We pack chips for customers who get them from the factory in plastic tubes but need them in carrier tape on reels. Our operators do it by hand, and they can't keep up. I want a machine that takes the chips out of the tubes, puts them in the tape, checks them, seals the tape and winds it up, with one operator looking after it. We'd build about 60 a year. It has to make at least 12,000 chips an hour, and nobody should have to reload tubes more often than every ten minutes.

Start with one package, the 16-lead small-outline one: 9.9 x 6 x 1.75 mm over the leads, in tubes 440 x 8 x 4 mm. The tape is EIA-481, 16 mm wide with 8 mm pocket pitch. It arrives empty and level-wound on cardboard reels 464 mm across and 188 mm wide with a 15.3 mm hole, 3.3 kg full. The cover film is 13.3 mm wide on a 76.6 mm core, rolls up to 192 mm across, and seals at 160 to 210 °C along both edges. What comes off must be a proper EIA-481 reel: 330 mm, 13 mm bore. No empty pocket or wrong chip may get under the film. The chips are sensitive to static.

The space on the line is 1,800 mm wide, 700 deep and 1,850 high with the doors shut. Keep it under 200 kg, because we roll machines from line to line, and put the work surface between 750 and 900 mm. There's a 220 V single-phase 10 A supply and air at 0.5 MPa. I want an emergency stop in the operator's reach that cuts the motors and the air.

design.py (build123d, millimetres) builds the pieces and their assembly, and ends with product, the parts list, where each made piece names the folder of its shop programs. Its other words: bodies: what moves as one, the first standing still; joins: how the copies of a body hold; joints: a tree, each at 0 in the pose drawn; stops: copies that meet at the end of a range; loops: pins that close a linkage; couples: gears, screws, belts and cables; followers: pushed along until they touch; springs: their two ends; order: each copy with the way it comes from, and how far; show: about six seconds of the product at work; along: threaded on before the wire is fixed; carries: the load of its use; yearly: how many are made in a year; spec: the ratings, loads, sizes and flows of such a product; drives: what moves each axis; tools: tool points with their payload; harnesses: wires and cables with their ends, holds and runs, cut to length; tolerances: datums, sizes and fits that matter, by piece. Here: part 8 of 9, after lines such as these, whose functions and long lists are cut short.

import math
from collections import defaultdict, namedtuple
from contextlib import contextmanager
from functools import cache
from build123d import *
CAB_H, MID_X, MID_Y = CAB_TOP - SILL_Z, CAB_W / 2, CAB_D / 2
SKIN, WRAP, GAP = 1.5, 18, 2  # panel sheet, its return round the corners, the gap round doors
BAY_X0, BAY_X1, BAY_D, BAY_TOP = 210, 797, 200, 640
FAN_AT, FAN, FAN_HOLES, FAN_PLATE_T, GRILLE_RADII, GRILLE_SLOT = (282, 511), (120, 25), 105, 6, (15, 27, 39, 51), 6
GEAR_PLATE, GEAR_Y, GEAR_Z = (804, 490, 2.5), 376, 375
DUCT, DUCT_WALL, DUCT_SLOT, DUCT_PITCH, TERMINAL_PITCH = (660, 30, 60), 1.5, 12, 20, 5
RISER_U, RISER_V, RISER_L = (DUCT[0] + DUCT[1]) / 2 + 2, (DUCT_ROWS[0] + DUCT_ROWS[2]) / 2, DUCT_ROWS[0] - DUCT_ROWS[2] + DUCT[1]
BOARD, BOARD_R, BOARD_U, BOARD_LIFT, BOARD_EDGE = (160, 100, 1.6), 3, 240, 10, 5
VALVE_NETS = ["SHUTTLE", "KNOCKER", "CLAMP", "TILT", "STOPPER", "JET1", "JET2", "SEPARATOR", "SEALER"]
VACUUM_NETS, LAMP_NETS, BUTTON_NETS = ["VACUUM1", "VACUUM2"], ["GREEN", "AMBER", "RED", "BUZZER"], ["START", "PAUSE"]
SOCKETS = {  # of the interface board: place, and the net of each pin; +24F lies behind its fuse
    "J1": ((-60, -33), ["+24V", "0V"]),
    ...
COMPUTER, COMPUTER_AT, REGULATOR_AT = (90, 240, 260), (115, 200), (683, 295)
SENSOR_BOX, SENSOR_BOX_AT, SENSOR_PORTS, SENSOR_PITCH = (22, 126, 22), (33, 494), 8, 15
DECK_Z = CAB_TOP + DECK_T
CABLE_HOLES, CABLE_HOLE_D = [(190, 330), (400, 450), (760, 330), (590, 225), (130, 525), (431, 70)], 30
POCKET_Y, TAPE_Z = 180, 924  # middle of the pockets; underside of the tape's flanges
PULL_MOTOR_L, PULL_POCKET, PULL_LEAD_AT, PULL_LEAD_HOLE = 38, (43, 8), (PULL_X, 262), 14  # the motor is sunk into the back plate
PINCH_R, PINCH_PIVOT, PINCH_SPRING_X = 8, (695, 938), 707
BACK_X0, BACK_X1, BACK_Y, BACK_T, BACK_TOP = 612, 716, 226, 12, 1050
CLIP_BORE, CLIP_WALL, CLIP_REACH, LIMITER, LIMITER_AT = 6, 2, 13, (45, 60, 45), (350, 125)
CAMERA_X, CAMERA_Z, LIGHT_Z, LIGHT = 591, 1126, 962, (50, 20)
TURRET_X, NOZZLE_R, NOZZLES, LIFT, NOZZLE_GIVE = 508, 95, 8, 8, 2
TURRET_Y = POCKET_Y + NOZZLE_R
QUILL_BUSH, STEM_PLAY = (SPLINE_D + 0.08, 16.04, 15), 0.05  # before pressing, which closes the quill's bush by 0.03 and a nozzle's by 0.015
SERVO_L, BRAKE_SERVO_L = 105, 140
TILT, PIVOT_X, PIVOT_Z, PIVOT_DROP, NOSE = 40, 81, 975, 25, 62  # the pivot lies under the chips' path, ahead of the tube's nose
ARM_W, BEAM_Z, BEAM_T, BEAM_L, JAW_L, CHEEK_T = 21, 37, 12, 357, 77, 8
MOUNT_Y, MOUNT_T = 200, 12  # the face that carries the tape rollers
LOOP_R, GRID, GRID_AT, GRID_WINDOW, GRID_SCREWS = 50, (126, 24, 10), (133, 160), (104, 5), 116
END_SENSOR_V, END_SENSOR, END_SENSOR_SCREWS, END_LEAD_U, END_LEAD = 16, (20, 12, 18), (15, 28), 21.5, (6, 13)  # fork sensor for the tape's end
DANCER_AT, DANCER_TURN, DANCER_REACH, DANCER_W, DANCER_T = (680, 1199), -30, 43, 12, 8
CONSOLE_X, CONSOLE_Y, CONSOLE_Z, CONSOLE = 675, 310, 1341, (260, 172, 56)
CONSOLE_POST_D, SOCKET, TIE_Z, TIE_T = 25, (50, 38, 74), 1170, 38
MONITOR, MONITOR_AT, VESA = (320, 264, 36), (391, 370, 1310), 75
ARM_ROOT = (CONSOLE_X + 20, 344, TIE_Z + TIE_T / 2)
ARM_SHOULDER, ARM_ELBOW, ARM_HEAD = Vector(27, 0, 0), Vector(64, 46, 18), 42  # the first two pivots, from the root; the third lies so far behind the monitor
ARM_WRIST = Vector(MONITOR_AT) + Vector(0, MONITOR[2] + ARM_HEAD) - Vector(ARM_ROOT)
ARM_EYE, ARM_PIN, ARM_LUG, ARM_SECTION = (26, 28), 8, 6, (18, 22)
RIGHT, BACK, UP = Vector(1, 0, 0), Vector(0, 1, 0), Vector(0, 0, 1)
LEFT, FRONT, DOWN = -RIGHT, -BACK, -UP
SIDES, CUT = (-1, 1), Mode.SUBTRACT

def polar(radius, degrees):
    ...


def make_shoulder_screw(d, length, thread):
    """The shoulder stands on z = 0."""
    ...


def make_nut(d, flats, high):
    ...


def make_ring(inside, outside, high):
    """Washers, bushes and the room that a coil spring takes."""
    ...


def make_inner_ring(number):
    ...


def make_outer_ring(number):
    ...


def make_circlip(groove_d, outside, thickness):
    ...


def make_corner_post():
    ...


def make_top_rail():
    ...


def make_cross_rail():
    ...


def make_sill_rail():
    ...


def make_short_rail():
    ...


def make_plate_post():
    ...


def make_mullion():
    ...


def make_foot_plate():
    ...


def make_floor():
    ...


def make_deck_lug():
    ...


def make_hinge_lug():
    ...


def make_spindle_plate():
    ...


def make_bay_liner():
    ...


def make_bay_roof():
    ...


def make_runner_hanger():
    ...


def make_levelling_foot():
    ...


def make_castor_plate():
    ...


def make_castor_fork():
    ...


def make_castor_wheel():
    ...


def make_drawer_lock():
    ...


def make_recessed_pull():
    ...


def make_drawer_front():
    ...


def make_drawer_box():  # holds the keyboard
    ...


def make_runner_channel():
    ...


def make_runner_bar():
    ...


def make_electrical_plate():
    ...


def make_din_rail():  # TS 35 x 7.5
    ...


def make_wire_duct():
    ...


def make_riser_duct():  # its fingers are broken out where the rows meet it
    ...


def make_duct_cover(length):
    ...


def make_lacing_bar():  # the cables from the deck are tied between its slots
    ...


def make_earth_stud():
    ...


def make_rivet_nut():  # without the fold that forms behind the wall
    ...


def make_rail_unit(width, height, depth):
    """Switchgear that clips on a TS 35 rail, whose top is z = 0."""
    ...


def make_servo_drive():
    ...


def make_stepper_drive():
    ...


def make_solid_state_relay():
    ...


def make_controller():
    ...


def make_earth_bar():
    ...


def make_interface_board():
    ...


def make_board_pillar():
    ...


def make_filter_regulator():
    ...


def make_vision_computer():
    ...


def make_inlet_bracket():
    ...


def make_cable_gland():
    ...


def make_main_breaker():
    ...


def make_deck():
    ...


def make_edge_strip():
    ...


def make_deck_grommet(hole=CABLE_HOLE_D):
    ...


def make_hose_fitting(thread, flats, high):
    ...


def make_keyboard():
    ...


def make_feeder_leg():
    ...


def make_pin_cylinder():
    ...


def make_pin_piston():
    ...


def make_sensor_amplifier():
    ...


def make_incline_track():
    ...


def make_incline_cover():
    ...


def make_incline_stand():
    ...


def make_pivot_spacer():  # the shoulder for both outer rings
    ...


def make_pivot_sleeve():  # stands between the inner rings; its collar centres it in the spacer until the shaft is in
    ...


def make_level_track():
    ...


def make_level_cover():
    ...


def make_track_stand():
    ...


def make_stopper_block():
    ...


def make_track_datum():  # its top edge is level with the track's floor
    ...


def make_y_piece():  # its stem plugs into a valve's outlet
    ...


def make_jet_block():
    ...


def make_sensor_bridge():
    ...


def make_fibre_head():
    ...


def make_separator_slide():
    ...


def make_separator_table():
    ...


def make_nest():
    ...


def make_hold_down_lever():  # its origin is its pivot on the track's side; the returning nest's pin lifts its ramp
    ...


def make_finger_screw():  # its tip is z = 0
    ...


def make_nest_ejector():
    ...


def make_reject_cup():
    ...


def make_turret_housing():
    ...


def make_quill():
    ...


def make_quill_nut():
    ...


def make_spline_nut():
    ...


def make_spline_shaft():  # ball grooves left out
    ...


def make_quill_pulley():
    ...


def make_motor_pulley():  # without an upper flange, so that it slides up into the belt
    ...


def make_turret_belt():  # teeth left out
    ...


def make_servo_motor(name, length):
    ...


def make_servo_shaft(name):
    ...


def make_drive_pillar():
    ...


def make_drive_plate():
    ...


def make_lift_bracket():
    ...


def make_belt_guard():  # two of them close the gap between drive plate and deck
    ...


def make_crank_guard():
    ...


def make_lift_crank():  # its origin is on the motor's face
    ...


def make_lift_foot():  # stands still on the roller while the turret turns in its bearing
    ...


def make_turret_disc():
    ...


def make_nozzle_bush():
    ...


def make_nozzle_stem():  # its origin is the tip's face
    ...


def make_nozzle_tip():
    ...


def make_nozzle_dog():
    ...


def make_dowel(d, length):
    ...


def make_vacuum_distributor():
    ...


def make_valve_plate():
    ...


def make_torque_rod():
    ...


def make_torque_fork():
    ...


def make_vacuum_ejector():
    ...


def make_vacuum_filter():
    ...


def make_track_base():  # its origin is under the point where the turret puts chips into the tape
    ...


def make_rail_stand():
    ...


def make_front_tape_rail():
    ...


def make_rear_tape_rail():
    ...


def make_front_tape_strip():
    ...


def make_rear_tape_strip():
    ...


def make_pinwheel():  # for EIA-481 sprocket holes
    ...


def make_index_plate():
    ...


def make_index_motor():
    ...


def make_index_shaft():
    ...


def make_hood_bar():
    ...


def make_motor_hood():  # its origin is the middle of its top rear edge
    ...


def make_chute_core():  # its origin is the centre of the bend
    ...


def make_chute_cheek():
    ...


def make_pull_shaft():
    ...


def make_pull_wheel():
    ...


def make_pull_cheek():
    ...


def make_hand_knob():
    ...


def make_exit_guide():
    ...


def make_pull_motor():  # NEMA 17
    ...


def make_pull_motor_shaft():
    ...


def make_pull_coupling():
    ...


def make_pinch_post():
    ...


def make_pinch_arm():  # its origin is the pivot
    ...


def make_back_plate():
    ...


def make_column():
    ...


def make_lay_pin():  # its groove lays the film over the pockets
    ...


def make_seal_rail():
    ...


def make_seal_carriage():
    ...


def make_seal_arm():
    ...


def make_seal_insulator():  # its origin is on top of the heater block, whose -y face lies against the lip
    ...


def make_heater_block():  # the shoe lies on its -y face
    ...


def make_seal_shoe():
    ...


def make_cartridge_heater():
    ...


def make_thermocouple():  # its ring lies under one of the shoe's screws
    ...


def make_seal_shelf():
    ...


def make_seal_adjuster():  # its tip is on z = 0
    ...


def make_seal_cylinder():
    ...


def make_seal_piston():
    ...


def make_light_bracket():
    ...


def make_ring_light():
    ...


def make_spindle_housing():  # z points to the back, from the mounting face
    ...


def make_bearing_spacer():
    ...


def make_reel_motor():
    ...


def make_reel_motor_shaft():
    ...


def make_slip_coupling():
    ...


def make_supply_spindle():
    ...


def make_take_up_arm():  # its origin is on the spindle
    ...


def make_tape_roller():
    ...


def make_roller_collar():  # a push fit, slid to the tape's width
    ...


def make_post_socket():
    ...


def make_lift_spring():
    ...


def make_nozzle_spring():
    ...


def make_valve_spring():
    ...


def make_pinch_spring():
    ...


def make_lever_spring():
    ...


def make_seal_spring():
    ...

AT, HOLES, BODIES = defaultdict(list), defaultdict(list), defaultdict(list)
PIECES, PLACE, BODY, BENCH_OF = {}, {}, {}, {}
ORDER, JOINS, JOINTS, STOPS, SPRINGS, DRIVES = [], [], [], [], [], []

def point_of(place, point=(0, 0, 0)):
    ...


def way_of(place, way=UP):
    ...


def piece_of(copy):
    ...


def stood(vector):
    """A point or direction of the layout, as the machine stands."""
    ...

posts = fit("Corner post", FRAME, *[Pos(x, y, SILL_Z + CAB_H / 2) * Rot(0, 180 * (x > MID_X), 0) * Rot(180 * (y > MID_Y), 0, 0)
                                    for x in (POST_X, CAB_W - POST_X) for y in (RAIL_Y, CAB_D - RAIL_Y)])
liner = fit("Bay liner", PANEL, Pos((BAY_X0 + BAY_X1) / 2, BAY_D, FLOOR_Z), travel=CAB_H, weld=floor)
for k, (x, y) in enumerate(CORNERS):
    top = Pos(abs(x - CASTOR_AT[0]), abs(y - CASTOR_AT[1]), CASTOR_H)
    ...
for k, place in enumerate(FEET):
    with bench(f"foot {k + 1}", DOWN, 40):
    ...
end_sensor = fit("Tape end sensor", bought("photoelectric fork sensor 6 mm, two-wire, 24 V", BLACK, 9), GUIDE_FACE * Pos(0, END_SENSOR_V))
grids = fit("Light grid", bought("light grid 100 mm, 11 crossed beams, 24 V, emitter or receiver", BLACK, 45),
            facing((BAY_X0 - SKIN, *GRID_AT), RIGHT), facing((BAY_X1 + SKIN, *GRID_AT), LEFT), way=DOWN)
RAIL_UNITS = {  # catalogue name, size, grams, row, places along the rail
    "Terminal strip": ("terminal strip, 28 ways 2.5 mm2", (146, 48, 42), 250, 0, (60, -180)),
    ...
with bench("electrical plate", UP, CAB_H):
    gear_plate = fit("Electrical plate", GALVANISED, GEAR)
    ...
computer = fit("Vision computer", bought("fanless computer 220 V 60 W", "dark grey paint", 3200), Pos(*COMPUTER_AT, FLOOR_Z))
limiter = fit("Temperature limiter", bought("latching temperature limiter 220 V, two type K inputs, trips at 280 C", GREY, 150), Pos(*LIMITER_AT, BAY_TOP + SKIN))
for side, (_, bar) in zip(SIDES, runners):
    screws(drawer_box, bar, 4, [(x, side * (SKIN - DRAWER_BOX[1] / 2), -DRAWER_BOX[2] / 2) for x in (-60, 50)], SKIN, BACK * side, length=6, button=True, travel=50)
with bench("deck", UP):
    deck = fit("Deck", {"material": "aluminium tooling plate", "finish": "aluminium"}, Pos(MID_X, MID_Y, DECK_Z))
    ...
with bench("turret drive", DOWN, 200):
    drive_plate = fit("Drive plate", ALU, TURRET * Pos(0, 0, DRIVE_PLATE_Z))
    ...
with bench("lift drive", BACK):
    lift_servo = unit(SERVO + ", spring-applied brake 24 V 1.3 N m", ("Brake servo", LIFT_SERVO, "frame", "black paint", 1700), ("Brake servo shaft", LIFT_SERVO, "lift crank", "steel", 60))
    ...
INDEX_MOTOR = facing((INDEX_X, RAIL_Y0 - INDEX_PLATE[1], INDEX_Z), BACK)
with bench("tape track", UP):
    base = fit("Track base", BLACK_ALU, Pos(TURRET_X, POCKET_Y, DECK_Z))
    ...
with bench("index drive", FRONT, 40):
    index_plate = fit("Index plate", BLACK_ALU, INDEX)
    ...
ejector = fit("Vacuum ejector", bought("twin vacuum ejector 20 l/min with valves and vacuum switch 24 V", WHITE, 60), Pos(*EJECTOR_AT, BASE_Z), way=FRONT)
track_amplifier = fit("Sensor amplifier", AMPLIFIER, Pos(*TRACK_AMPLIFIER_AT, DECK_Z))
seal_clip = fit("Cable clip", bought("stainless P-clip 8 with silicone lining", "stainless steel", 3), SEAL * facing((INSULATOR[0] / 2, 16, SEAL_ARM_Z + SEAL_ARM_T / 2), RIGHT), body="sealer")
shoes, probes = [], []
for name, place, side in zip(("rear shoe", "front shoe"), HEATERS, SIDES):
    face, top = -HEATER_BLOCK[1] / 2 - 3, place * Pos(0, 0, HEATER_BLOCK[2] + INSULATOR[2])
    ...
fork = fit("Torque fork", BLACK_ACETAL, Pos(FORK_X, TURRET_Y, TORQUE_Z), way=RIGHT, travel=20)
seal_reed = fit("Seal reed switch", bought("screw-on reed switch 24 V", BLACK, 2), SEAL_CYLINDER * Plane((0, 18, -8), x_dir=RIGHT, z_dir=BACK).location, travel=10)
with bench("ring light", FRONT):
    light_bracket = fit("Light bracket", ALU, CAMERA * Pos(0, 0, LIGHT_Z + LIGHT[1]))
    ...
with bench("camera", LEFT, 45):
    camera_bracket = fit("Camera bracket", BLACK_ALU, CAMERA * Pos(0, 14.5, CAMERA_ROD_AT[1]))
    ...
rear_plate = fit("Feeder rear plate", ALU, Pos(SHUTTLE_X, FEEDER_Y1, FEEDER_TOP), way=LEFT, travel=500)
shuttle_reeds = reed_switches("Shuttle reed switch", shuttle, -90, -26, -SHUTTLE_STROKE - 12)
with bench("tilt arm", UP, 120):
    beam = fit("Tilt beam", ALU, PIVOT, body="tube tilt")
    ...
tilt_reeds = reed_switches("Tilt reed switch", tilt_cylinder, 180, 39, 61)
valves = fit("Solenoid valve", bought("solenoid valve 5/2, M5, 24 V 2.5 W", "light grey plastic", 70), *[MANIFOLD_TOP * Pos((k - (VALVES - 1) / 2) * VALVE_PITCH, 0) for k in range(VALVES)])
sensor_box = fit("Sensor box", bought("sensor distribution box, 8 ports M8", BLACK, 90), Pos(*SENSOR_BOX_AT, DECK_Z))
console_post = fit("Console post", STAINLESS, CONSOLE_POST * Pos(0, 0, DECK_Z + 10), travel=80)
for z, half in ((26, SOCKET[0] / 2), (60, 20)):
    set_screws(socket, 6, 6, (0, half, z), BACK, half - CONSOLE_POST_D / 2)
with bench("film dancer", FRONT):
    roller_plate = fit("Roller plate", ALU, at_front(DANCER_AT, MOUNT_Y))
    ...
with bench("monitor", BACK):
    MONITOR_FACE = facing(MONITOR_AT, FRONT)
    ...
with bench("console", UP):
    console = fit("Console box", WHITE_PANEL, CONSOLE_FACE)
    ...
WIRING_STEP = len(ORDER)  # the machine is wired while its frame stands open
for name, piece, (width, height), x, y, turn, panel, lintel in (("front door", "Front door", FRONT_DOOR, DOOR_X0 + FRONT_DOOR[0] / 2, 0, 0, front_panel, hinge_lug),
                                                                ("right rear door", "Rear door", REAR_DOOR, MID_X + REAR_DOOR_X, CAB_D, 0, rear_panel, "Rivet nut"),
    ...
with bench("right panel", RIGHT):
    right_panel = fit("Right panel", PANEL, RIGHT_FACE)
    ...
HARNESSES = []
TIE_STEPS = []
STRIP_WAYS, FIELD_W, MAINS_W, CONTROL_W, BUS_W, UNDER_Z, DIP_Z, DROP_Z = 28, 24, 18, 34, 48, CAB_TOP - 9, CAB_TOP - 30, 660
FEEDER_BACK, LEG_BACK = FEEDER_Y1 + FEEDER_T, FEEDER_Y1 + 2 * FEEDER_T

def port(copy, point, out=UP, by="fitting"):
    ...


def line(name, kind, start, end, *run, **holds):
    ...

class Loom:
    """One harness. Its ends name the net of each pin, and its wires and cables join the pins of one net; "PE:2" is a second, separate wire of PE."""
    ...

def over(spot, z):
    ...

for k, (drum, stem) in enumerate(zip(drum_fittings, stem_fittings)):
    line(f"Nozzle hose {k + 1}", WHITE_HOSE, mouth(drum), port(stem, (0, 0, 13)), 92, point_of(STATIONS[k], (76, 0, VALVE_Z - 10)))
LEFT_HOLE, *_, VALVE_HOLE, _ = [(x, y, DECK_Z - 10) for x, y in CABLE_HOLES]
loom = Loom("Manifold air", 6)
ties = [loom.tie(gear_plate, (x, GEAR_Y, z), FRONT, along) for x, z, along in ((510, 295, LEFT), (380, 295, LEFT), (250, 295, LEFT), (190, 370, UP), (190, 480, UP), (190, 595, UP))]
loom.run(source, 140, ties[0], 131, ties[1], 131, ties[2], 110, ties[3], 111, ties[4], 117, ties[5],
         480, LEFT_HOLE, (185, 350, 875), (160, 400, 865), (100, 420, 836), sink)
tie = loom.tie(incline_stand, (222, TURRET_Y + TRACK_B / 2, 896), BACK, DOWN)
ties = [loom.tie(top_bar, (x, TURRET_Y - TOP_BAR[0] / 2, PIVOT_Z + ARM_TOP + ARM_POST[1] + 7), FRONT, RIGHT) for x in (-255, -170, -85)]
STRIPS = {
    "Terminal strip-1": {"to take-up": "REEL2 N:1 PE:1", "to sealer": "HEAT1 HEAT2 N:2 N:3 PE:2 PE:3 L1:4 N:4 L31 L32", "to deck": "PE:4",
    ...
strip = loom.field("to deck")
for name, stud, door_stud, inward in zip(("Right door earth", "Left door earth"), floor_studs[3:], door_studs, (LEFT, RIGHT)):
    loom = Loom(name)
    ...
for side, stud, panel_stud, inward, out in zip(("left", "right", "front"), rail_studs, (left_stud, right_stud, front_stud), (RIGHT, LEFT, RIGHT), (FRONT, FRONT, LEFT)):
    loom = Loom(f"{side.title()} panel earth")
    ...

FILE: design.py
header, controller = loom.socket("J2", 13, exit=stood(DOWN)), loom.end("controller", "Controller-1", (0, 30, 78), UP, "IDC 2x15", " ".join(SOCKETS["J2"][1]), RIGHT, exit=stood(UP))
loom.run(header, header.point + DOWN * 22, controller.point + UP * 85, controller)
loom.cables.append({"kind": "ribbon 30-way", "from": "J2", "to": "controller", "cores": [[net, str(k + 1), str(k + 1), "grey", 0.01] for k, net in enumerate(SOCKETS["J2"][1])]})

# ---- Motors
ENCODER, SERVO_PHASES, STEPPER_PHASES = "+5V GND SD+ SD- BAT+ BAT-", "U V W PE", "A+ A- B+ B-"


def motor_cables(loom, motor, case, *way):
    """From the motor's leads to the lacing bar, and down to the plugs of its drive."""
    servo = piece_of(case) == "Servo drive"
    bar = loom.laced(MID_X - PLACE[case].position.X)
    loom.run(motor, *way, over(bar, DROP_Z if servo else DIP_Z), bar)
    for side, (by, nets, kind, d, amps) in zip(SIDES, (("pluggable 5.08 4", SERVO_PHASES if servo else STEPPER_PHASES, "4x0.5 screened cable", 6, 3),
                                                       ("D-sub 9" if servo else "pluggable 3.81 6", ENCODER, "6x0.14 screened cable", 5, 0.2))):
        if nets.split()[0] in loom.pins[motor.name]:
            place = ((side * 12, 65, 111), BACK, by, nets, UP) if servo else ((0, side * 22, 76), UP, by, nets, BACK)
            plug = loom.end(f"plug {(side + 3) // 2}", case, *place, fitted_in_place=not servo)
            loom.run(bar, over(bar, 500), (plug.point.X, bar.point.Y + 12 * (not servo), 440 if servo else plug.point.Z), plug)
            loom.cable(kind, d, plug, motor, amps)
    if "BRAKE+" in loom.pins[motor.name]:
        plug = loom.end("brake plug", case, (0, 65, 85), BACK, "pluggable 3.81 2", "BRAKE+ BRAKE-", UP)
        loom.run(bar, over(bar, 500), (plug.point.X, bar.point.Y, 410), over(plug, 365), plug)
        loom.cable("2x0.34 cable", 4, plug, motor, 0.3)


loom = Loom("Turret motor cables", 11, 38)
motor_cables(loom, loom.end("motor", index_servo[0], (0, 42, -80), BACK, "lead", f"{SERVO_PHASES} {ENCODER}"), "Servo drive-2", (413, 360, 670), (480, 470, DROP_Z))
loom = Loom("Lift motor cables", 12, 38)
motor_cables(loom, loom.end("motor", lift_servo[0], (0, 37, -98), DOWN, "lead", f"{SERVO_PHASES} BRAKE+ BRAKE- {ENCODER}"), "Servo drive-1", (TURRET_X, 500, 724), (600, 505, DROP_Z))
loom = Loom("Index motor cables", 11, 38)
motor = loom.end("motor", index_motor[0], (0, -28.5, CABLE_HOLES[5][1] - INDEX_MOTOR.position.Y), FRONT, "lead", f"{STEPPER_PHASES} {ENCODER}")
motor_cables(loom, motor, "Stepper drive-2", over(motor, DIP_Z - 10), (340, 140, DIP_Z), loom.under_deck(340, 230, BACK), loom.under_deck(340, 340, BACK), (345, 390, DIP_Z + 10))
loom = Loom("Pull motor cable", 6, 37)
motor = loom.end("motor", pull_motor[0], (0, -21, PULL_MOTOR.position.Y - PULL_LEAD_AT[1]), FRONT, "lead", STEPPER_PHASES)
motor_cables(loom, motor, "Stepper drive-1", over(motor, DIP_Z - 12), (788, 275, DIP_Z - 12), (788, 350, UNDER_Z), loom.under_deck(788, 410, BACK), (788, 488, UNDER_Z),
             loom.under_deck(690, 488), loom.under_deck(520, 488))
loom = Loom("Take-up motor cable", 5.7, 22)
motor, strip = loom.end("motor", "Reel motor-2", (-29.5, 0, -40), LEFT, "lead", STRIPS["Terminal strip-1"]["to take-up"], after="Reel motor-2"), loom.field("to take-up")
loom.run(motor, (965, 325, 882), (930, 219, 873), loom.tie(take_up_arm, (880, MOUNT_Y + MOUNT_T, 873), BACK, LEFT), (790, 219, 873), (768, 329, 873), (768, 329, DIP_Z),
         loom.under_deck(758, 410, BACK), (758, 474, UNDER_Z), loom.under_deck(690, 474), loom.under_deck(520, 474), (strip.point.X, 474, UNDER_Z), over(strip, 690), strip)
loom.cable("3x0.75 cable", 5.7, strip, motor, 0.2)


def over_plate(loom, strip):
    """Over the plate's top edge to a tie on its front; gives the tie."""
    tie = loom.tie(gear_plate, (strip.point.X, GEAR_Y, 575), FRONT, DOWN)
    loom.run(strip, over(strip, DROP_Z - 5), (strip.point.X, GEAR_Y - 28, DROP_Z - 5), over(tie, 600), tie)
    return tie


loom = Loom("Supply motor cable", 5.7, 22)
motor, strip = loom.end("motor", "Reel motor-1", (0, 29.5, -40), BACK, "lead", STRIPS["Terminal strip-1"]["to supply motor"]), loom.field("to supply motor")
tie = over_plate(loom, strip)
loom.run(tie, over(tie, 480), loom.tie(gear_plate, (470, GEAR_Y, 480), FRONT, RIGHT), (510, tie.point.Y, 480), over(motor, 460), motor)
loom.cable("3x0.75 cable", 5.7, strip, motor, 0.2)

loom = Loom("Fan and air loom", 9, 20)
strip, blower = loom.field("to fan and air"), loom.end("fan", fan[0], (-56, 30, FAN[1]), UP, "JST VH 2", "+24V 0V:1", BACK, after="@right panel")
air = loom.end("dump valve", regulator[0], (-15, 20, 8), BACK, "M8 3", "RUN 0V:2 AIR_OK")
tie = over_plate(loom, strip)
loom.run(tie, over(tie, 520), loom.tie(gear_plate, (740, GEAR_Y, 520), FRONT, RIGHT), (770, tie.point.Y, 520), blower.point + LEFT * 30, blower)
loom.run(tie, over(air, 450), air)
loom.cable("2x0.5 cable", 4.8, strip, blower, 0.2)
loom.cable("3x0.5 cable", 5.1, strip, air, 0.2)

# ---- Sealer: the controllers' alarm relays lie in series and close while both shoes are at heat; the limiter reads the cartridges' own thermocouples and cuts their feed
loom = Loom("Sealer loom", CLIP_BORE, 9, "braid")
mains, signals = loom.field("to sealer"), loom.field("to controllers")
arm_tie = loom.hold(point_of(PLACE[seal_clip[0]], (-CLIP_REACH, 0, CLIP_BORE / 2 + CLIP_WALL)), UP, by=seal_clip[0])
plate_tie = loom.tie(back_plate, (BACK_X1, BACK_Y + BACK_T / 2, 965), RIGHT, DOWN)
hub, rear_tie, front_tie = loom.under_deck(742, 410, BACK), loom.under_deck(690, 458), loom.under_deck(380, 125)
fork = loom.hold(hub.point + FRONT * 22, BACK)
loom.trunk(arm_tie, 135, (688, 194, 1020), (716, 222, 1012), plate_tie)
loom.trunk(plate_tie, over(plate_tie, 843), (754, 326, 843), (754, 326, DIP_Z), (744, 368, fork.point.Z - 3), fork)
loom.trunk(fork, hub)
loom.trunk(hub, (742, 458, UNDER_Z), rear_tie)
loom.trunk(rear_tie, loom.under_deck(520, 458), (mains.point.X + 40, 458, UNDER_Z), over(mains, 720), mains)
loom.run(rear_tie, (signals.point.X, 458, UNDER_Z), over(signals, 690), signals)
loom.trunk(fork, (740, 368, UNDER_Z), (730, 330, UNDER_Z), loom.under_deck(730, 250, FRONT), (730, 125, UNDER_Z), loom.under_deck(670, 125), loom.under_deck(540, 125), front_tie)
cut_out = loom.end("limiter", limiter[0], (0, 0, LIMITER[2]), UP, "ferrule", "L1:4 N:4 L31 L32 LIMIT1+ LIMIT1- LIMIT2+ LIMIT2-", BACK, pitch=TERMINAL_PITCH)
loom.run(front_tie, over(cut_out, UNDER_Z), cut_out)
for k, (side, alarm) in enumerate(zip(SIDES, ("9=0V:6 10=HOT1", "9=HOT1 10=HOT"))):
    cartridge, case, couple, limit = f"Cartridge heater-{k + 1}", f"Temperature controller-{k + 1}", f"K{k + 1}+ K{k + 1}-", f"LIMIT{k + 1}+ LIMIT{k + 1}-"
    heater = loom.end(cartridge, cartridge, (0, 0, (-2.5, 37.5)[k]), way_of(PLACE[cartridge].inverse(), (1, side / 2, 1)), "lead", f"HEAT{k + 1} N:{k + 2} PE:{k + 2} {limit}")
    probe = loom.end(probes[k], probes[k], (12, 0, 1.7), RIGHT, "lead", couple)
    control = loom.end(case, case, (0, 0, -75), DOWN, "ferrule", f"L1:4 N:4 SSR{k + 1}+ SSR{k + 1}- {couple} {alarm}", RIGHT, pitch=TERMINAL_PITCH, after="@front panel")
    loom.run(heater, 55, (arm_tie.point.X + 10, POCKET_Y - 3 * side, 956), arm_tie, cover="sleeve")
    loom.run(probe, (37, 45)[k], (arm_tie.point.X + 3, probe.point.Y, 965), arm_tie)
    loom.run(front_tie, (control.point.X, 125, UNDER_Z), (control.point.X, 125, control.point.Z), control)
    loom.wire("AWG26 PTFE", "green", 0, f"{couple} {limit}")  # type K alloy
    loom.wire("0.5 mm2 PTFE", "brown", 0.5, " ".join(loom.pins[cartridge]))
loom.wire("0.25 mm2", "grey", 0.02, "SSR1+ SSR1- SSR2+ SSR2- 0V:6 HOT1 HOT")
loom.wire("0.5 mm2 silicone", "brown", 0.9)

# ---- Console, ejector and ring light
loom = Loom("Console loom", 10, 16, "braid")
strip, inside = loom.field("to console"), loom.tie(touch[:1], (CONSOLE_X, CONSOLE_Y, 1318), BACK, UP)
hub, bar, gather = loom.under_deck(600, 355, BACK), loom.laced(197), loom.hold((590, 231, 835), UP)
loom.run(inside, over(inside, 1300), (CONSOLE_X, CONSOLE_Y + 3, 1268), (CONSOLE_X, CONSOLE_Y, 1200), (CONSOLE_X, CONSOLE_Y, DIP_Z + 10), (600, 305, UNDER_Z), hub)  # down the inside of the post
loom.run(gather, over(gather, DIP_Z), (600, 300, UNDER_Z), hub)
loom.run(hub, over(strip, UNDER_Z), strip)
ties = [loom.under_deck(x, 425) for x in (520, 380)]
loom.trunk(hub, (600, 425, UNDER_Z), *ties, (228, 425, UNDER_Z), over(bar, 700), bar)
earth, stud = loom.field("to console box"), loom.lug("stud", console_stud, RIGHT, "PE:8")
loom.run(ties[-1], (earth.point.X, 425, UNDER_Z), (earth.point.X, 425, 690), over(earth, DROP_Z - 15), earth)
corner = Vector(CONSOLE_X - 32, inside.point.Y, stud.point.Z)
loom.run(stud, (corner.X, stud.point.Y, corner.Z), corner, (corner.X, corner.Y, 1340), over(inside, 1340), inside, bend=9)
loom.wire("1.5 mm2", "", 0, "PE:8")
plugs = {reference: loom.socket(reference, fitted_in_place=True) for reference in ("J5", "J6")}
plugs["port"] = loom.end("port", "Controller-1", (-55, -15, 78), UP, "pluggable 3.81 3", "A B SG", RIGHT, fitted_in_place=True)
for plug in plugs.values():
    loom.run(bar, over(bar, 520), (plug.point.X, max(plug.point.Y + 30, 450), plug.point.Z), plug)
panel = loom.end("touch panel", touch[0], (-28, 10, -36), RIGHT, "ferrule", "+24F 0V A B SG", BACK, pitch=TERMINAL_PITCH)
loom.run(inside, over(inside, panel.point.Z), panel)
LAMP_WIRES, LAMP_PLUG_AT = " ".join(["+24F", *LAMP_NETS]), (-12, 50, -34)
tower = loom.end("lamp", touch[0], LAMP_PLUG_AT, RIGHT, "JST SM 5", LAMP_WIRES, BACK, mates="Lamp leads.plug")
loom.run(inside, over(inside, tower.point.Z), tower)
for copy, nets in (("Stop mushroom body-1", "11=S11 12=S13 21=S21 22=S23"), ("Green button body-1", "3=START 4=0V"), ("Amber button body-1", "3=PAUSE 4=0V")):
    button = loom.end(copy, copy, (-10.5, 0, -37), LEFT, "ferrule", nets, BACK, pitch=4)
    loom.run(inside, over(inside, 1343), (715, 319, 1343), button.point + LEFT * 20, button)
jet_pump = loom.end("ejector", ejector[0], (-24, 0, 14), LEFT, "JST XH 5", " ".join(f"{net}:ejector" for net in SOCKETS["J5"][1]), UP)
light = loom.end("ring light", ring_light[0], (*polar(LIGHT[0] / 2, 60), 8), polar(1, 60), "lead", "LIGHT+ LIGHT-")
loom.pins["J5"] = dict(loom.pins["ejector"])
loom.run(jet_pump, (540, 160, 849), (548, 215, 868), over(gather, 868), gather)
loom.run(light, (611, 215, 970), (611, 218, 925), loom.tie(back_plate, (BACK_X0, BACK_Y + BACK_T / 2, 885), LEFT, DOWN), gather)
loom.cable("5x0.25 cable", 5.2, plugs["J5"], jet_pump, 0.12)
loom.cable("2x0.14 cable", 3.2, strip, light, 0.13)
loom.cable("3x0.14 screened cable", 4, plugs["port"], panel, 0.01)
loom.wire("0.5 mm2", "white", 0.1, "S11 S13 S21 S23")
loom.wire("0.25 mm2", "grey", 0.5)

loom = Loom("Lamp leads")
loom.run(loom.end("lamp", lamp[0], (0, 0, 20), DOWN, "lead", LAMP_WIRES, pitch=1), 72,
         loom.end("plug", touch[0], LAMP_PLUG_AT, LEFT, "JST SM 5", LAMP_WIRES, BACK, mates="Console loom.lamp", fitted_in_place=True))
loom.wire("0.25 mm2", "grey", 0.2)

# ---- Valves and sensors
loom = Loom("Valve loom", 7, 6, "spiral")
plug, bar = loom.socket("J3", fitted_in_place=True), loom.laced(BOARD_U + SOCKETS["J3"][0][0])
coils = [loom.end(net, valve, (0, 52, 14), BACK, "JST XH 2", f"+24F {net}", RIGHT, keyed="each reaches only its own valve") for valve, net in zip(valves, VALVE_NETS)]
x, y, _ = VALVE_HOLE
loom.trunk(plug, over(bar, plug.point.Z), bar)
loom.comb([bar, over(bar, 620), (x, y, 740), (x, y, coils[0].point.Z)], RIGHT, [((coil.point.X, y, coil.point.Z), coil) for coil in coils])
loom.wire("0.25 mm2", "grey", 0.9, "+24F")
loom.wire("0.25 mm2", "grey", 0.1)

loom = Loom("Sensor trunk", 7.4, 29)
plug, bar = loom.socket("J4", fitted_in_place=True), loom.laced(BOARD_U + SOCKETS["J4"][0][0])
box = loom.end("box", sensor_box[0], (0, SENSOR_BOX[1] / 2 - 24, SENSOR_BOX[2] + 10), UP, "M12 12", " ".join(SOCKETS["J4"][1]))
loom.run(plug, 128, bar, 485, (x - 5, y, 780), (x - 7, y, 890), (78, y, 940), box)
loom.cable("12x0.25 cable", 7.4, plug, box, 0.2)


def sensor_cable(loom, lead, number, kind="cable"):
    """From a sensor to its M8 plug on the box: pin 1 is plus, 3 minus, 4 and 2 are the signals."""
    nets, signal_pins = list(loom.pins[lead.name]), iter("42")
    marks = [{"+24F": "1", "0V": "3"}.get(net) or next(signal_pins) for net in nets]
    at = (SENSOR_BOX[0] / 2 + 2, (number - (SENSOR_PORTS - 1) / 2) * SENSOR_PITCH, SENSOR_BOX[2] / 2)
    plug = loom.end(f"port {number + 1}", sensor_box[0], at, RIGHT, "M8 4", " ".join(map("=".join, zip(marks, nets))), keyed="numbered sleeves")
    loom.cable(f"{len(nets)}x0.14 {kind}", 2.9, plug, lead, 0.03)
    return plug


loom = Loom("Arm sensor cable", 2.9)
lead = loom.end("amplifier", amplifier[0], (22, 0, 12), RIGHT, "lead", "+24F 0V TUBE")
arm_tie = loom.tie(beam, (-76, TURRET_Y + ARM_W / 2, PIVOT_Z + BEAM_Z + BEAM_T / 2), BACK, RIGHT)
loom.run(lead, 47, arm_tie, 335, (0, 305, 1030), (85, 330, 1020), (100, 385, 950), loom.tie(legs[1:], (105, LEG_BACK, 868), BACK, DOWN),
         95, (108, 425, 838), sensor_cable(loom, lead, 0, "flex cable"))

loom = Loom("Sensor loom", 8.6, 12, "spiral")
SENSORS = (("Flat sensor-1", (0, -13, 2.25), FRONT, "+24F 0V TAIL1"), ("Flat sensor-2", (0, -13, 2.25), FRONT, "+24F 0V TAIL2"),
           (shuttle_reeds[0], (12, 3, 0), BACK, "0V SHUTTLE_OUT"), (shuttle_reeds[1], (12, 3, 0), BACK, "0V SHUTTLE_IN"),
           (tilt_reeds[0], (17, 0, 0), RIGHT, "0V TILT_UP"), (tilt_reeds[1], (17, 0, 0), RIGHT, "0V TILT_DOWN"), (track_amplifier[0], (-22, 0, 16), LEFT, "+24F 0V TRACK1 TRACK2"))
leads = [loom.end(copy, copy, point, out, "lead", nets) for copy, point, out, nets in SENSORS]
ports = [sensor_cable(loom, lead, k + 1) for k, lead in enumerate(leads)]
tail_tie, plate_tie = loom.tie(rear_plate, (-365, FEEDER_BACK, 942), BACK, RIGHT), loom.tie(rear_plate, (-150, FEEDER_BACK, 942), BACK, RIGHT)
leg_tie = loom.tie(legs[1:], (60, LEG_BACK, 885), BACK, DOWN)
reed_tie, deck_tie, gather = loom.tie(deck, (40, 300, DECK_Z), UP, BACK), loom.tie(deck, (150, 408, DECK_Z), UP, LEFT), loom.hold((90, 428, ports[0].point.Z), BACK)
for lead in leads[:2]:
    loom.run(lead, over(lead, 922), (lead.point.X, tail_tie.point.Y, 922), (-390, tail_tie.point.Y, 942), tail_tie)
for lead in leads[2:4]:
    loom.run(lead, lead.point + RIGHT * 18, plate_tie.point + LEFT * 22, plate_tie)
for lead, length in zip(leads[4:6], (125, 140)):
    loom.run(lead, length, (55, 240, 850), reed_tie)
loom.trunk(tail_tie, plate_tie)
loom.trunk(plate_tie, (-50, plate_tie.point.Y, 942), (0, 397, 938), over(leg_tie, 938), leg_tie)
loom.run(reed_tie, (40, 358, 833), (180, 358, 833), (180, 408, 833), deck_tie)
loom.run(leads[6], (250, 365, 838), (200, 408, 833), deck_tie)
loom.run(deck_tie, (90, 408, 834), gather)
loom.run(leg_tie, over(leg_tie, 860), (90, 400, gather.point.Z), gather)
loom.comb([gather], BACK, [((gather.point.X, spot.point.Y, spot.point.Z), spot) for spot in ports], 13)
line("Tube sensor lead", {"kind": "3x0.14 cable", "d": 2.9, "amps": 0.03}, port(tube_sensor[0], (0, 13, 2.25), BACK, "lead"), port(amplifier[0], (0, 6, 18), BACK, "lead"), 95,
     (-146, 292, 1006), (-136, 306, 1026))
loom = Loom("Light grid cables", 5, 15)
strip = loom.field("to loop")
tie = over_plate(loom, strip)
ties = [loom.tie(liner, (x, BAY_D + SKIN, 495), BACK, LEFT) for x in (590, 450, 310)]
fork, y = loom.hold((tie.point.X, 250, 495), FRONT), ties[0].point.Y
loom.run(tie, over(tie, 495), fork)
for grid, side, x, way, nets in zip(grids, SIDES, (240, 770), (ties, []), ("+24V:3 0V:3", "+24V:4 0V:4 LOOP")):
    lead = loom.end(grid, grid, (-side * GRID[0] / 2, 0, -GRID[2] / 2), LEFT * side, "lead", nets)
    loom.run(fork, (fork.point.X, y, 495), *way, (x, y, 495), loom.tie(liner, (x, BAY_D + SKIN, 410), BACK, DOWN), (x, y, 260), lead.point + BACK * 30, lead)
    loom.cable(f"{len(nets.split())}x0.14 cable", 2.9, strip, lead, 0.05)


loom = Loom("Tape end cable", 2.9, 12)
strip, lead = loom.field("to tape end"), loom.end("sensor", end_sensor[0], (END_LEAD_U, 0, -END_LEAD[1]), DOWN, "lead", STRIPS["Terminal strip-2"]["to tape end"])
x, z = strip.point.X, 515
tie, ties = loom.tie(gear_plate, (x, GEAR_Y, 575), FRONT, DOWN), [loom.tie(liner, (u, BAY_D + SKIN, z), BACK, LEFT) for u in (480, 360)]
y = ties[0].point.Y
loom.run(strip, over(strip, 640), (x, tie.point.Y, 640), tie, over(tie, z), (x, y, z), *ties, (335, y, z), (322, y + 25, z), (lead.point.X, y + 25, lead.point.Z), lead)
loom.cable("2x0.14 cable", 2.9, strip, lead, 0.01)

# ---- Camera, computer and monitor
def on_computer(loom, name, x, y, by, nets=""):
    return loom.end(name, computer[0], (x, y, COMPUTER[2]), UP, by, nets, keyed="marked")


loom = Loom("Camera cables", 10.6, 24, "spiral")
upper, lower = [loom.hold((CONSOLE_X - (CONSOLE_POST_D + loom.across) / 2, CONSOLE_Y, z), DOWN, tie=console_post[0]) for z in (1100, 980)]
ties = [loom.tie(liner, (x, BAY_D + SKIN, z), BACK, along) for x, z, along in ((590, 600, DOWN), (440, 540, LEFT), (250, 540, LEFT))]
fork = loom.hold((590, 220, 715), DOWN)
loom.trunk(upper, lower, over(lower, 945), (620, 290, 900), (590, 220, 870), fork, over(fork, DROP_Z), ties[0], over(ties[0], 540), *ties[1:])
for side, name in zip(SIDES, ("picture", "trigger")):
    lead, plug = loom.end(name, camera[0], (side * 7, side * 3, 56), UP, "lead"), on_computer(loom, name + " port", side * 15, 90, "USB-A")
    loom.run(lead, 265, (600, 222, 1222 - 3 * side), (620, 282 - 4 * side, 1185), upper)
    loom.run(ties[2], (190, ties[2].point.Y, 540), over(plug, 520), plug)
    loom.cable("black USB cable", 4.5, plug, lead, 0.5)
strip, lead = loom.field("to film"), loom.end("film switch", film_switch[0], (0, -26, DANCER_T / 2), FRONT, "lead", "FILM 0V:5")
loom.run(lead, 175, (672, 215, 1120), (664, 275, 1140), upper)
loom.run(fork, over(fork, DROP_Z + 15), over(strip, DROP_Z + 15), strip)
loom.cable("2x0.14 cable", 2.9, strip, lead, 0.01)
lead = loom.end("seal switch", seal_reed[0], (0, 26, 3), BACK, "lead", "SEALED 0V:7")
loom.run(lead, 225, (660, 175, 1112), (668, 215, 1124), (664, 275, 1140), upper)
loom.cable("2x0.14 cable", 2.9, strip, lead, 0.01)

loom = Loom("Monitor cables", 12.6, 28, "spiral")
upper, lower = [loom.hold((CONSOLE_X, CONSOLE_Y + (CONSOLE_POST_D + loom.across) / 2, z), DOWN, tie=console_post[0]) for z in (1080, 950)]
strip, video, last = loom.field("to monitor"), on_computer(loom, "video", 0, 10, "HDMI"), loom.under_deck(400, 388)
loom.trunk(upper, lower, over(lower, 925), (760, 337, 880), (760, 337, DIP_Z - 5), (710, 388, DIP_Z + 8), loom.under_deck(665, 388), (600, 388, DIP_Z + 5), loom.under_deck(530, 388), last)
loom.run(last, (strip.point.X, 388, UNDER_Z), over(strip, 690), strip)
loom.run(last, loom.under_deck(240, 388), (150, 375, UNDER_Z),
         loom.tie(gear_plate, (150, GEAR_Y, 595), FRONT, DOWN), (150, GEAR_Y - 10, 540), over(video, 540), video)
ALONG_LINK = (ARM_ELBOW + UP * ARM_EYE[1] - ARM_WRIST).normalized()
link_tie = loom.hold(Vector(ARM_ROOT) + ARM_WRIST + ALONG_LINK * 288 + ALONG_LINK.cross(UP).normalized() * (ARM_SECTION[0] + 11) / 2, ALONG_LINK, tie=monitor_arm[2])
loom.run(link_tie, 270, (728, 392, 1215), (715, 392, 1165), (680, 340, 1135), upper)  # a loop round shoulder and elbow
for v, name, by, nets, source, kind, length in ((15, "supply", "C13", STRIPS["Terminal strip-1"]["to monitor"], strip, "3x0.75 cable", 155), (50, "input", "HDMI", "", video, "HDMI cable", 190)):
    plug = loom.end(name, monitor[0], (MONITOR[0] / 2 - 35, v, -27), RIGHT, by, nets, BACK)
    loom.run(plug, length, link_tie)
    loom.cable(kind, 5.5, source, plug, 0.1)
loom = Loom("Computer cord", 5.7, 22)
strip, plug = loom.field("to computer"), on_computer(loom, "supply", 0, 50, "C13", STRIPS["Terminal strip-1"]["to computer"])
tie = over_plate(loom, strip)
loom.run(tie, over(tie, 510), loom.tie(gear_plate, (220, GEAR_Y, 510), FRONT, LEFT), (160, tie.point.Y, 510), over(plug, 510), plug)
loom.cable("3x0.75 cable", 5.7, strip, plug, 0.3)

loom = Loom("Computer link", 5.5, 28)
controller, plug, bar = loom.end("controller", "Controller-1", (55, -15, 78), UP, "RJ45"), on_computer(loom, "computer", 0, -30, "RJ45"), loom.laced(325)
loom.run(controller, controller.point + BACK * 35, over(bar, 480), bar, over(bar, DROP_Z), (bar.point.X, GEAR_Y - 7, DROP_Z),
         loom.tie(gear_plate, (bar.point.X, GEAR_Y, 595), FRONT, DOWN), (bar.point.X, GEAR_Y - 7, 545), over(plug, 545), plug)
loom.cable("Cat6", 5.5, controller, plug)

ORDER[WIRING_STEP:WIRING_STEP] = TIE_STEPS
for harness in HARNESSES:
    harness.setdefault("after", TIE_STEPS[-1]["put"][0])


if __name__ == "__main__":
    assembly = Compound(children=[
        *[place * make_corner_post() for place in AT["Corner post"]],  # Corner post
        *[place * make_sill_rail() for place in AT["Sill rail"]],  # Sill rail
        *[place * make_short_rail() for place in AT["Short rail"]],  # Short rail
        *[place * make_cross_rail() for place in AT["Cross rail"]],  # Cross rail
        *[place * make_foot_plate() for place in AT["Foot plate"]],  # Foot plate
        *[place * make_floor() for place in AT["Floor"]],  # Floor
        *[place * make_earth_stud() for place in AT["Earth stud"]],  # Earth stud
        *[place * make_nut(5, 8, 4.7) for place in AT["Nut M5"]],  # Nut M5
        *[place * make_spindle_plate() for place in AT["Spindle plate"]],  # Spindle plate
        *[place * make_bay_liner() for place in AT["Bay liner"]],  # Bay liner
        *[place * make_bay_roof() for place in AT["Bay roof"]],  # Bay roof
        *[place * make_plate_post() for place in AT["Plate post"]],  # Plate post
        *[place * make_mullion() for place in AT["Mullion"]],  # Mullion
        *[place * make_top_rail() for place in AT["Top rail"]],  # Top rail
        *[place * make_runner_hanger() for place in AT["Runner hanger"]],  # Runner hanger
        *[place * make_deck_lug() for place in AT["Deck lug"]],  # Deck lug
        *[place * make_hinge_lug() for place in AT["Hinge lug"]],  # Hinge lug
        *[place * make_castor_plate() for place in AT["Castor plate"]],  # Castor plate
        *[place * make_castor_fork() for place in AT["Castor fork"]],  # Castor fork
        *[place * make_castor_wheel() for place in AT["Castor wheel"]],  # Castor wheel

        *[place * make_levelling_foot() for place in AT["Levelling foot"]],  # Levelling foot
        *[place * make_nut(12, 18, 6) for place in AT["Nut M12"]],  # Nut M12
        *[place * make_spindle_housing() for place in AT["Spindle housing"]],  # Spindle housing
        *[place * make_outer_ring("6002") for place in AT["Outer ring 6002"]],  # Outer ring 6002
        *[place * make_inner_ring("6002") for place in AT["Inner ring 6002"]],  # Inner ring 6002
        *[place * make_bearing_spacer() for place in AT["Bearing spacer"]],  # Bearing spacer
        *[place * make_supply_spindle() for place in AT["Supply spindle"]],  # Supply spindle
        *[place * make_circlip(14.3, 18.5, 1) for place in AT["Circlip 15"]],  # Circlip 15
        *[place * make_slip_coupling() for place in AT["Slip coupling"]],  # Slip coupling
        *[place * make_reel_motor() for place in AT["Reel motor"]],  # Reel motor
        *[place * make_reel_motor_shaft() for place in AT["Reel motor shaft"]],  # Reel motor shaft
        *[place * make_tape_roller() for place in AT["Tape roller"]],  # Tape roller
        *[place * make_roller_collar() for place in AT["Roller collar"]],  # Roller collar
        *[place * make_shoulder_screw(4, 30, 3) for place in AT["Shoulder screw 4x30"]],  # Shoulder screw 4x30
        *[place * make_rivet_nut() for place in AT["Rivet nut"]],  # Rivet nut
        *[place * make_electrical_plate() for place in AT["Electrical plate"]],  # Electrical plate
        *[place * make_din_rail() for place in AT["DIN rail"]],  # DIN rail
        *[place * make_wire_duct() for place in AT["Wire duct"]],  # Wire duct
        *[place * make_riser_duct() for place in AT["Riser duct"]],  # Riser duct
        *[place * make_rail_unit(*RAIL_UNITS["Terminal strip"][1]) for place in AT["Terminal strip"]],  # Terminal strip
        *[place * make_rail_unit(*RAIL_UNITS["Branch breaker"][1]) for place in AT["Branch breaker"]],  # Branch breaker
        *[place * make_rail_unit(*RAIL_UNITS["Contactor"][1]) for place in AT["Contactor"]],  # Contactor
        *[place * make_rail_unit(*RAIL_UNITS["Safety relay"][1]) for place in AT["Safety relay"]],  # Safety relay
        *[place * make_rail_unit(*RAIL_UNITS["Power supply"][1]) for place in AT["Power supply"]],  # Power supply
        *[place * make_rail_unit(*RAIL_UNITS["Motor relay"][1]) for place in AT["Motor relay"]],  # Motor relay
        *[place * make_rail_unit(*RAIL_UNITS["Light dimmer"][1]) for place in AT["Light dimmer"]],  # Light dimmer
        *[place * make_servo_drive() for place in AT["Servo drive"]],  # Servo drive
        *[place * make_earth_bar() for place in AT["Earth bar"]],  # Earth bar
        *[place * make_stepper_drive() for place in AT["Stepper drive"]],  # Stepper drive
        *[place * make_solid_state_relay() for place in AT["Solid state relay"]],  # Solid state relay
        *[place * make_controller() for place in AT["Controller"]],  # Controller
        *[place * make_board_pillar() for place in AT["Board pillar"]],  # Board pillar
        *[place * make_interface_board() for place in AT["Interface board"]],  # Interface board
        *[place * make_filter_regulator() for place in AT["Filter regulator"]],  # Filter regulator
        *[place * make_duct_cover(DUCT[0]) for place in AT["Duct cover"]],  # Duct cover
        *[place * make_lacing_bar() for place in AT["Lacing bar"]],  # Lacing bar
        *[place * make_vision_computer() for place in AT["Vision computer"]],  # Vision computer
        *[place * make_inlet_bracket() for place in AT["Inlet bracket"]],  # Inlet bracket
        *[place * make_cable_gland() for place in AT["Cable gland"]],  # Cable gland
        *[place * make_nut(16, 20, 4) for place in AT["Nut M16"]],  # Nut M16
        *[place * make_main_breaker() for place in AT["Main breaker"]],  # Main breaker
        *[place * make_duct_cover(RISER_L) for place in AT["Riser cover"]],  # Riser cover
        *[place * make_runner_channel() for place in AT["Runner channel"]],  # Runner channel
        *[place * make_runner_bar() for place in AT["Runner bar"]],  # Runner bar
        *[place * make_drawer_box() for place in AT["Drawer box"]],  # Drawer box
        *[place * make_drawer_front() for place in AT["Drawer front"]],  # Drawer front
        *[place * make_recessed_pull() for place in AT["Recessed pull"]],  # Recessed pull
        *[place * make_drawer_lock() for place in AT["Drawer lock"]],  # Drawer lock
        *[place * make_keyboard() for place in AT["Keyboard"]],  # Keyboard
        *[place * make_deck() for place in AT["Deck"]],  # Deck
        *[place * make_feeder_leg() for place in AT["Feeder leg"]],  # Feeder leg
        *[place * make_incline_stand() for place in AT["Incline stand"]],  # Incline stand
        *[place * make_track_stand() for place in AT["Track stand"]],  # Track stand
        *[place * make_chute_core() for place in AT["Chute core"]],  # Chute core
        *[place * make_post_socket() for place in AT["Post socket"]],  # Post socket
        *[place * make_reject_cup() for place in AT["Reject cup"]],  # Reject cup
        *[place * make_drive_pillar() for place in AT["Drive pillar"]],  # Drive pillar
        *[place * make_ring(5.3, 10, 1) for place in AT["Earth washer"]],  # Earth washer
        *[place * make_deck_grommet() for place in AT["Deck grommet"]],  # Deck grommet
        *[place * make_deck_grommet(PULL_LEAD_HOLE) for place in AT["Small grommet"]],  # Small grommet
        *[place * make_edge_strip() for place in AT["Edge strip"]],  # Edge strip
        *[place * make_turret_housing() for place in AT["Turret housing"]],  # Turret housing
        *[place * make_outer_ring("6006") for place in AT["Outer ring 6006"]],  # Outer ring 6006
        *[place * make_inner_ring("6006") for place in AT["Inner ring 6006"]],  # Inner ring 6006
        *[place * make_quill() for place in AT["Quill"]],  # Quill
        *[place * make_quill_nut() for place in AT["Quill nut"]],  # Quill nut
        *[place * make_ring(*QUILL_BUSH) for place in AT["Quill bush"]],  # Quill bush
        *[place * make_spline_nut() for place in AT["Spline nut"]],  # Spline nut
        *[place * make_spline_shaft() for place in AT["Spline shaft"]],  # Spline shaft
        *[place * make_quill_pulley() for place in AT["Quill pulley"]],  # Quill pulley
        *[place * make_drive_plate() for place in AT["Drive plate"]],  # Drive plate
        *[place * make_lift_bracket() for place in AT["Lift bracket"]],  # Lift bracket
        *[place * make_servo_motor("Servo motor", SERVO_L) for place in AT["Servo motor"]],  # Servo motor
        *[place * make_servo_shaft("Servo shaft") for place in AT["Servo shaft"]],  # Servo shaft
        *[place * make_motor_pulley() for place in AT["Motor pulley"]],  # Motor pulley
        *[place * make_turret_belt() for place in AT["Turret belt"]],  # Turret belt
        *[place * make_lift_spring() for place in AT["Lift spring"]],  # Lift spring
        *[place * make_lift_foot() for place in AT["Lift foot"]],  # Lift foot
        *[place * make_lift_crank() for place in AT["Lift crank"]],  # Lift crank
        *[place * make_inner_ring("6202") for place in AT["Inner ring 6202"]],  # Inner ring 6202
        *[place * make_outer_ring("6202") for place in AT["Outer ring 6202"]],  # Outer ring 6202
        *[place * make_ring(4.5, 19, 2) for place in AT["Crank washer"]],  # Crank washer
        *[place * make_crank_guard() for place in AT["Crank guard"]],  # Crank guard
        *[place * make_belt_guard() for place in AT["Belt guard"]],  # Belt guard
        *[place * make_track_base() for place in AT["Track base"]],  # Track base
        *[place * make_back_plate() for place in AT["Back plate"]],  # Back plate
        *[place * make_take_up_arm() for place in AT["Take-up arm"]],  # Take-up arm
        *[place * make_seal_rail() for place in AT["Seal rail"]],  # Seal rail
        *[place * make_seal_carriage() for place in AT["Seal carriage"]],  # Seal carriage
        *[place * make_pull_motor() for place in AT["Pull motor"]],  # Pull motor
        *[place * make_pull_motor_shaft() for place in AT["Pull motor shaft"]],  # Pull motor shaft
        *[place * make_rail_stand() for place in AT["Rail stand"]],  # Rail stand
        *[place * make_pull_coupling() for place in AT["Pull coupling"]],  # Pull coupling
        *[place * make_rear_tape_rail() for place in AT["Rear tape rail"]],  # Rear tape rail
        *[place * make_outer_ring("688") for place in AT["Outer ring 688"]],  # Outer ring 688
        *[place * make_inner_ring("688") for place in AT["Inner ring 688"]],  # Inner ring 688
        *[place * make_dowel(4, 50) for place in AT["Dowel 4x50"]],  # Dowel 4x50
        *[place * make_pinwheel() for place in AT["Pinwheel"]],  # Pinwheel
        *[place * make_pull_wheel() for place in AT["Pull wheel"]],  # Pull wheel
        *[place * make_front_tape_rail() for place in AT["Front tape rail"]],  # Front tape rail
        *[place * make_pull_shaft() for place in AT["Pull shaft"]],  # Pull shaft
        *[place * make_pull_cheek() for place in AT["Pull cheek"]],  # Pull cheek
        *[place * make_hand_knob() for place in AT["Hand knob"]],  # Hand knob
        *[place * make_exit_guide() for place in AT["Exit guide"]],  # Exit guide
        *[place * make_pinch_post() for place in AT["Pinch post"]],  # Pinch post
        *[place * make_front_tape_strip() for place in AT["Front tape strip"]],  # Front tape strip
        *[place * make_rear_tape_strip() for place in AT["Rear tape strip"]],  # Rear tape strip
        *[place * make_dowel(6, 20) for place in AT["Dowel 6x20"]],  # Dowel 6x20
        *[place * make_index_plate() for place in AT["Index plate"]],  # Index plate
        *[place * make_index_motor() for place in AT["Index motor"]],  # Index motor
        *[place * make_index_shaft() for place in AT["Index shaft"]],  # Index shaft
        *[place * make_hood_bar() for place in AT["Hood bar"]],  # Hood bar
        *[place * make_motor_hood() for place in AT["Motor hood"]],  # Motor hood
        *[place * make_chute_cheek() for place in AT["Chute cheek"]],  # Chute cheek
        *[place * make_pinch_spring() for place in AT["Pinch spring"]],  # Pinch spring
        *[place * make_pinch_arm() for place in AT["Pinch arm"]],  # Pinch arm
        *[place * make_ring(4.05, 2 * PINCH_R, 3.6) for place in AT["Pinch wheel"]],  # Pinch wheel
        *[place * make_vacuum_ejector() for place in AT["Vacuum ejector"]],  # Vacuum ejector
        *[place * make_vacuum_filter() for place in AT["Vacuum filter"]],  # Vacuum filter
        *[place * make_pivot_spacer() for place in AT["Pivot spacer"]],  # Pivot spacer
        *[place * make_pivot_sleeve() for place in AT["Pivot sleeve"]],  # Pivot sleeve
        *[place * make_outer_ring("6800") for place in AT["Outer ring 6800"]],  # Outer ring 6800
        *[place * make_inner_ring("6800") for place in AT["Inner ring 6800"]],  # Inner ring 6800
        *[place * make_separator_slide() for place in AT["Separator slide"]],  # Separator slide
        *[place * make_separator_table() for place in AT["Separator table"]],  # Separator table
        *[place * make_nest() for place in AT["Nest"]],  # Nest
        *[place * make_hold_down_lever() for place in AT["Hold-down lever"]],  # Hold-down lever
        *[place * make_finger_screw() for place in AT["Finger screw"]],  # Finger screw
        *[place * make_nut(3, 5.5, 2.4) for place in AT["Nut M3"]],  # Nut M3
        *[place * make_lever_spring() for place in AT["Lever spring"]],  # Lever spring
        *[place * make_nest_ejector() for place in AT["Nest ejector"]],  # Nest ejector
        *[place * make_incline_track() for place in AT["Incline track"]],  # Incline track
        *[place * make_incline_cover() for place in AT["Incline cover"]],  # Incline cover
        *[place * make_level_track() for place in AT["Level track"]],  # Level track
        *[place * make_level_cover() for place in AT["Level cover"]],  # Level cover
        *[place * make_stopper_block() for place in AT["Stopper block"]],  # Stopper block
        *[place * make_pin_cylinder() for place in AT["Pin cylinder"]],  # Pin cylinder
        *[place * make_pin_piston() for place in AT["Pin piston"]],  # Pin piston
        *[place * make_jet_block() for place in AT["Jet block"]],  # Jet block
        *[place * make_track_datum() for place in AT["Track datum"]],  # Track datum
        *[place * make_y_piece() for place in AT["Y piece"]],  # Y piece
        *[place * make_hose_fitting(5, 8, 15) for place in AT["Hose fitting"]],  # Hose fitting
        *[place * make_sensor_bridge() for place in AT["Sensor bridge"]],  # Sensor bridge
        *[place * make_fibre_head() for place in AT["Fibre head"]],  # Fibre head
        *[place * make_sensor_amplifier() for place in AT["Sensor amplifier"]],  # Sensor amplifier
        *[place * make_turret_disc() for place in AT["Turret disc"]],  # Turret disc
        *[place * make_nozzle_bush() for place in AT["Nozzle bush"]],  # Nozzle bush
        *[place * make_dowel(3, 24) for place in AT["Dowel 3x24"]],  # Dowel 3x24
        *[place * make_nozzle_spring() for place in AT["Nozzle spring"]],  # Nozzle spring
        *[place * make_nozzle_stem() for place in AT["Nozzle stem"]],  # Nozzle stem
        *[place * make_nozzle_tip() for place in AT["Nozzle tip"]],  # Nozzle tip
        *[place * make_nozzle_dog() for place in AT["Nozzle dog"]],  # Nozzle dog
        *[place * make_hose_fitting(3, 7, 13) for place in AT["Nozzle fitting"]],  # Nozzle fitting
        *[place * make_vacuum_distributor() for place in AT["Vacuum distributor"]],  # Vacuum distributor
        *[place * make_valve_plate() for place in AT["Valve plate"]],  # Valve plate
        *[place * make_torque_rod() for place in AT["Torque rod"]],  # Torque rod
        *[place * make_valve_spring() for place in AT["Valve spring"]],  # Valve spring
        *[place * make_lay_pin() for place in AT["Lay pin"]],  # Lay pin
        *[place * make_seal_spring() for place in AT["Seal spring"]],  # Seal spring
        *[place * make_seal_arm() for place in AT["Seal arm"]],  # Seal arm
        *[place * make_heater_block() for place in AT["Heater block"]],  # Heater block
        *[place * make_cartridge_heater() for place in AT["Cartridge heater"]],  # Cartridge heater
        *[place * make_seal_shoe() for place in AT["Seal shoe"]],  # Seal shoe
        *[place * make_thermocouple() for place in AT["Thermocouple"]],  # Thermocouple
        *[place * make_seal_insulator() for place in AT["Seal insulator"]],  # Seal insulator
        *[place * make_column() for place in AT["Column"]],  # Column
        *[place * make_torque_fork() for place in AT["Torque fork"]],  # Torque fork
        *[place * make_seal_shelf() for place in AT["Seal shelf"]],  # Seal shelf
        *[place * make_seal_adjuster() for place in AT["Seal adjuster"]],  # Seal adjuster
        *[place * make_seal_cylinder() for place in AT["Seal cylinder"]],  # Seal cylinder
        *[place * make_seal_piston() for place in AT["Seal piston"]],  # Seal piston
        *[place * make_light_bracket() for place in AT["Light bracket"]],  # Light bracket
        *[place * make_ring_light() for place in AT["Ring light"]],  # Ring light
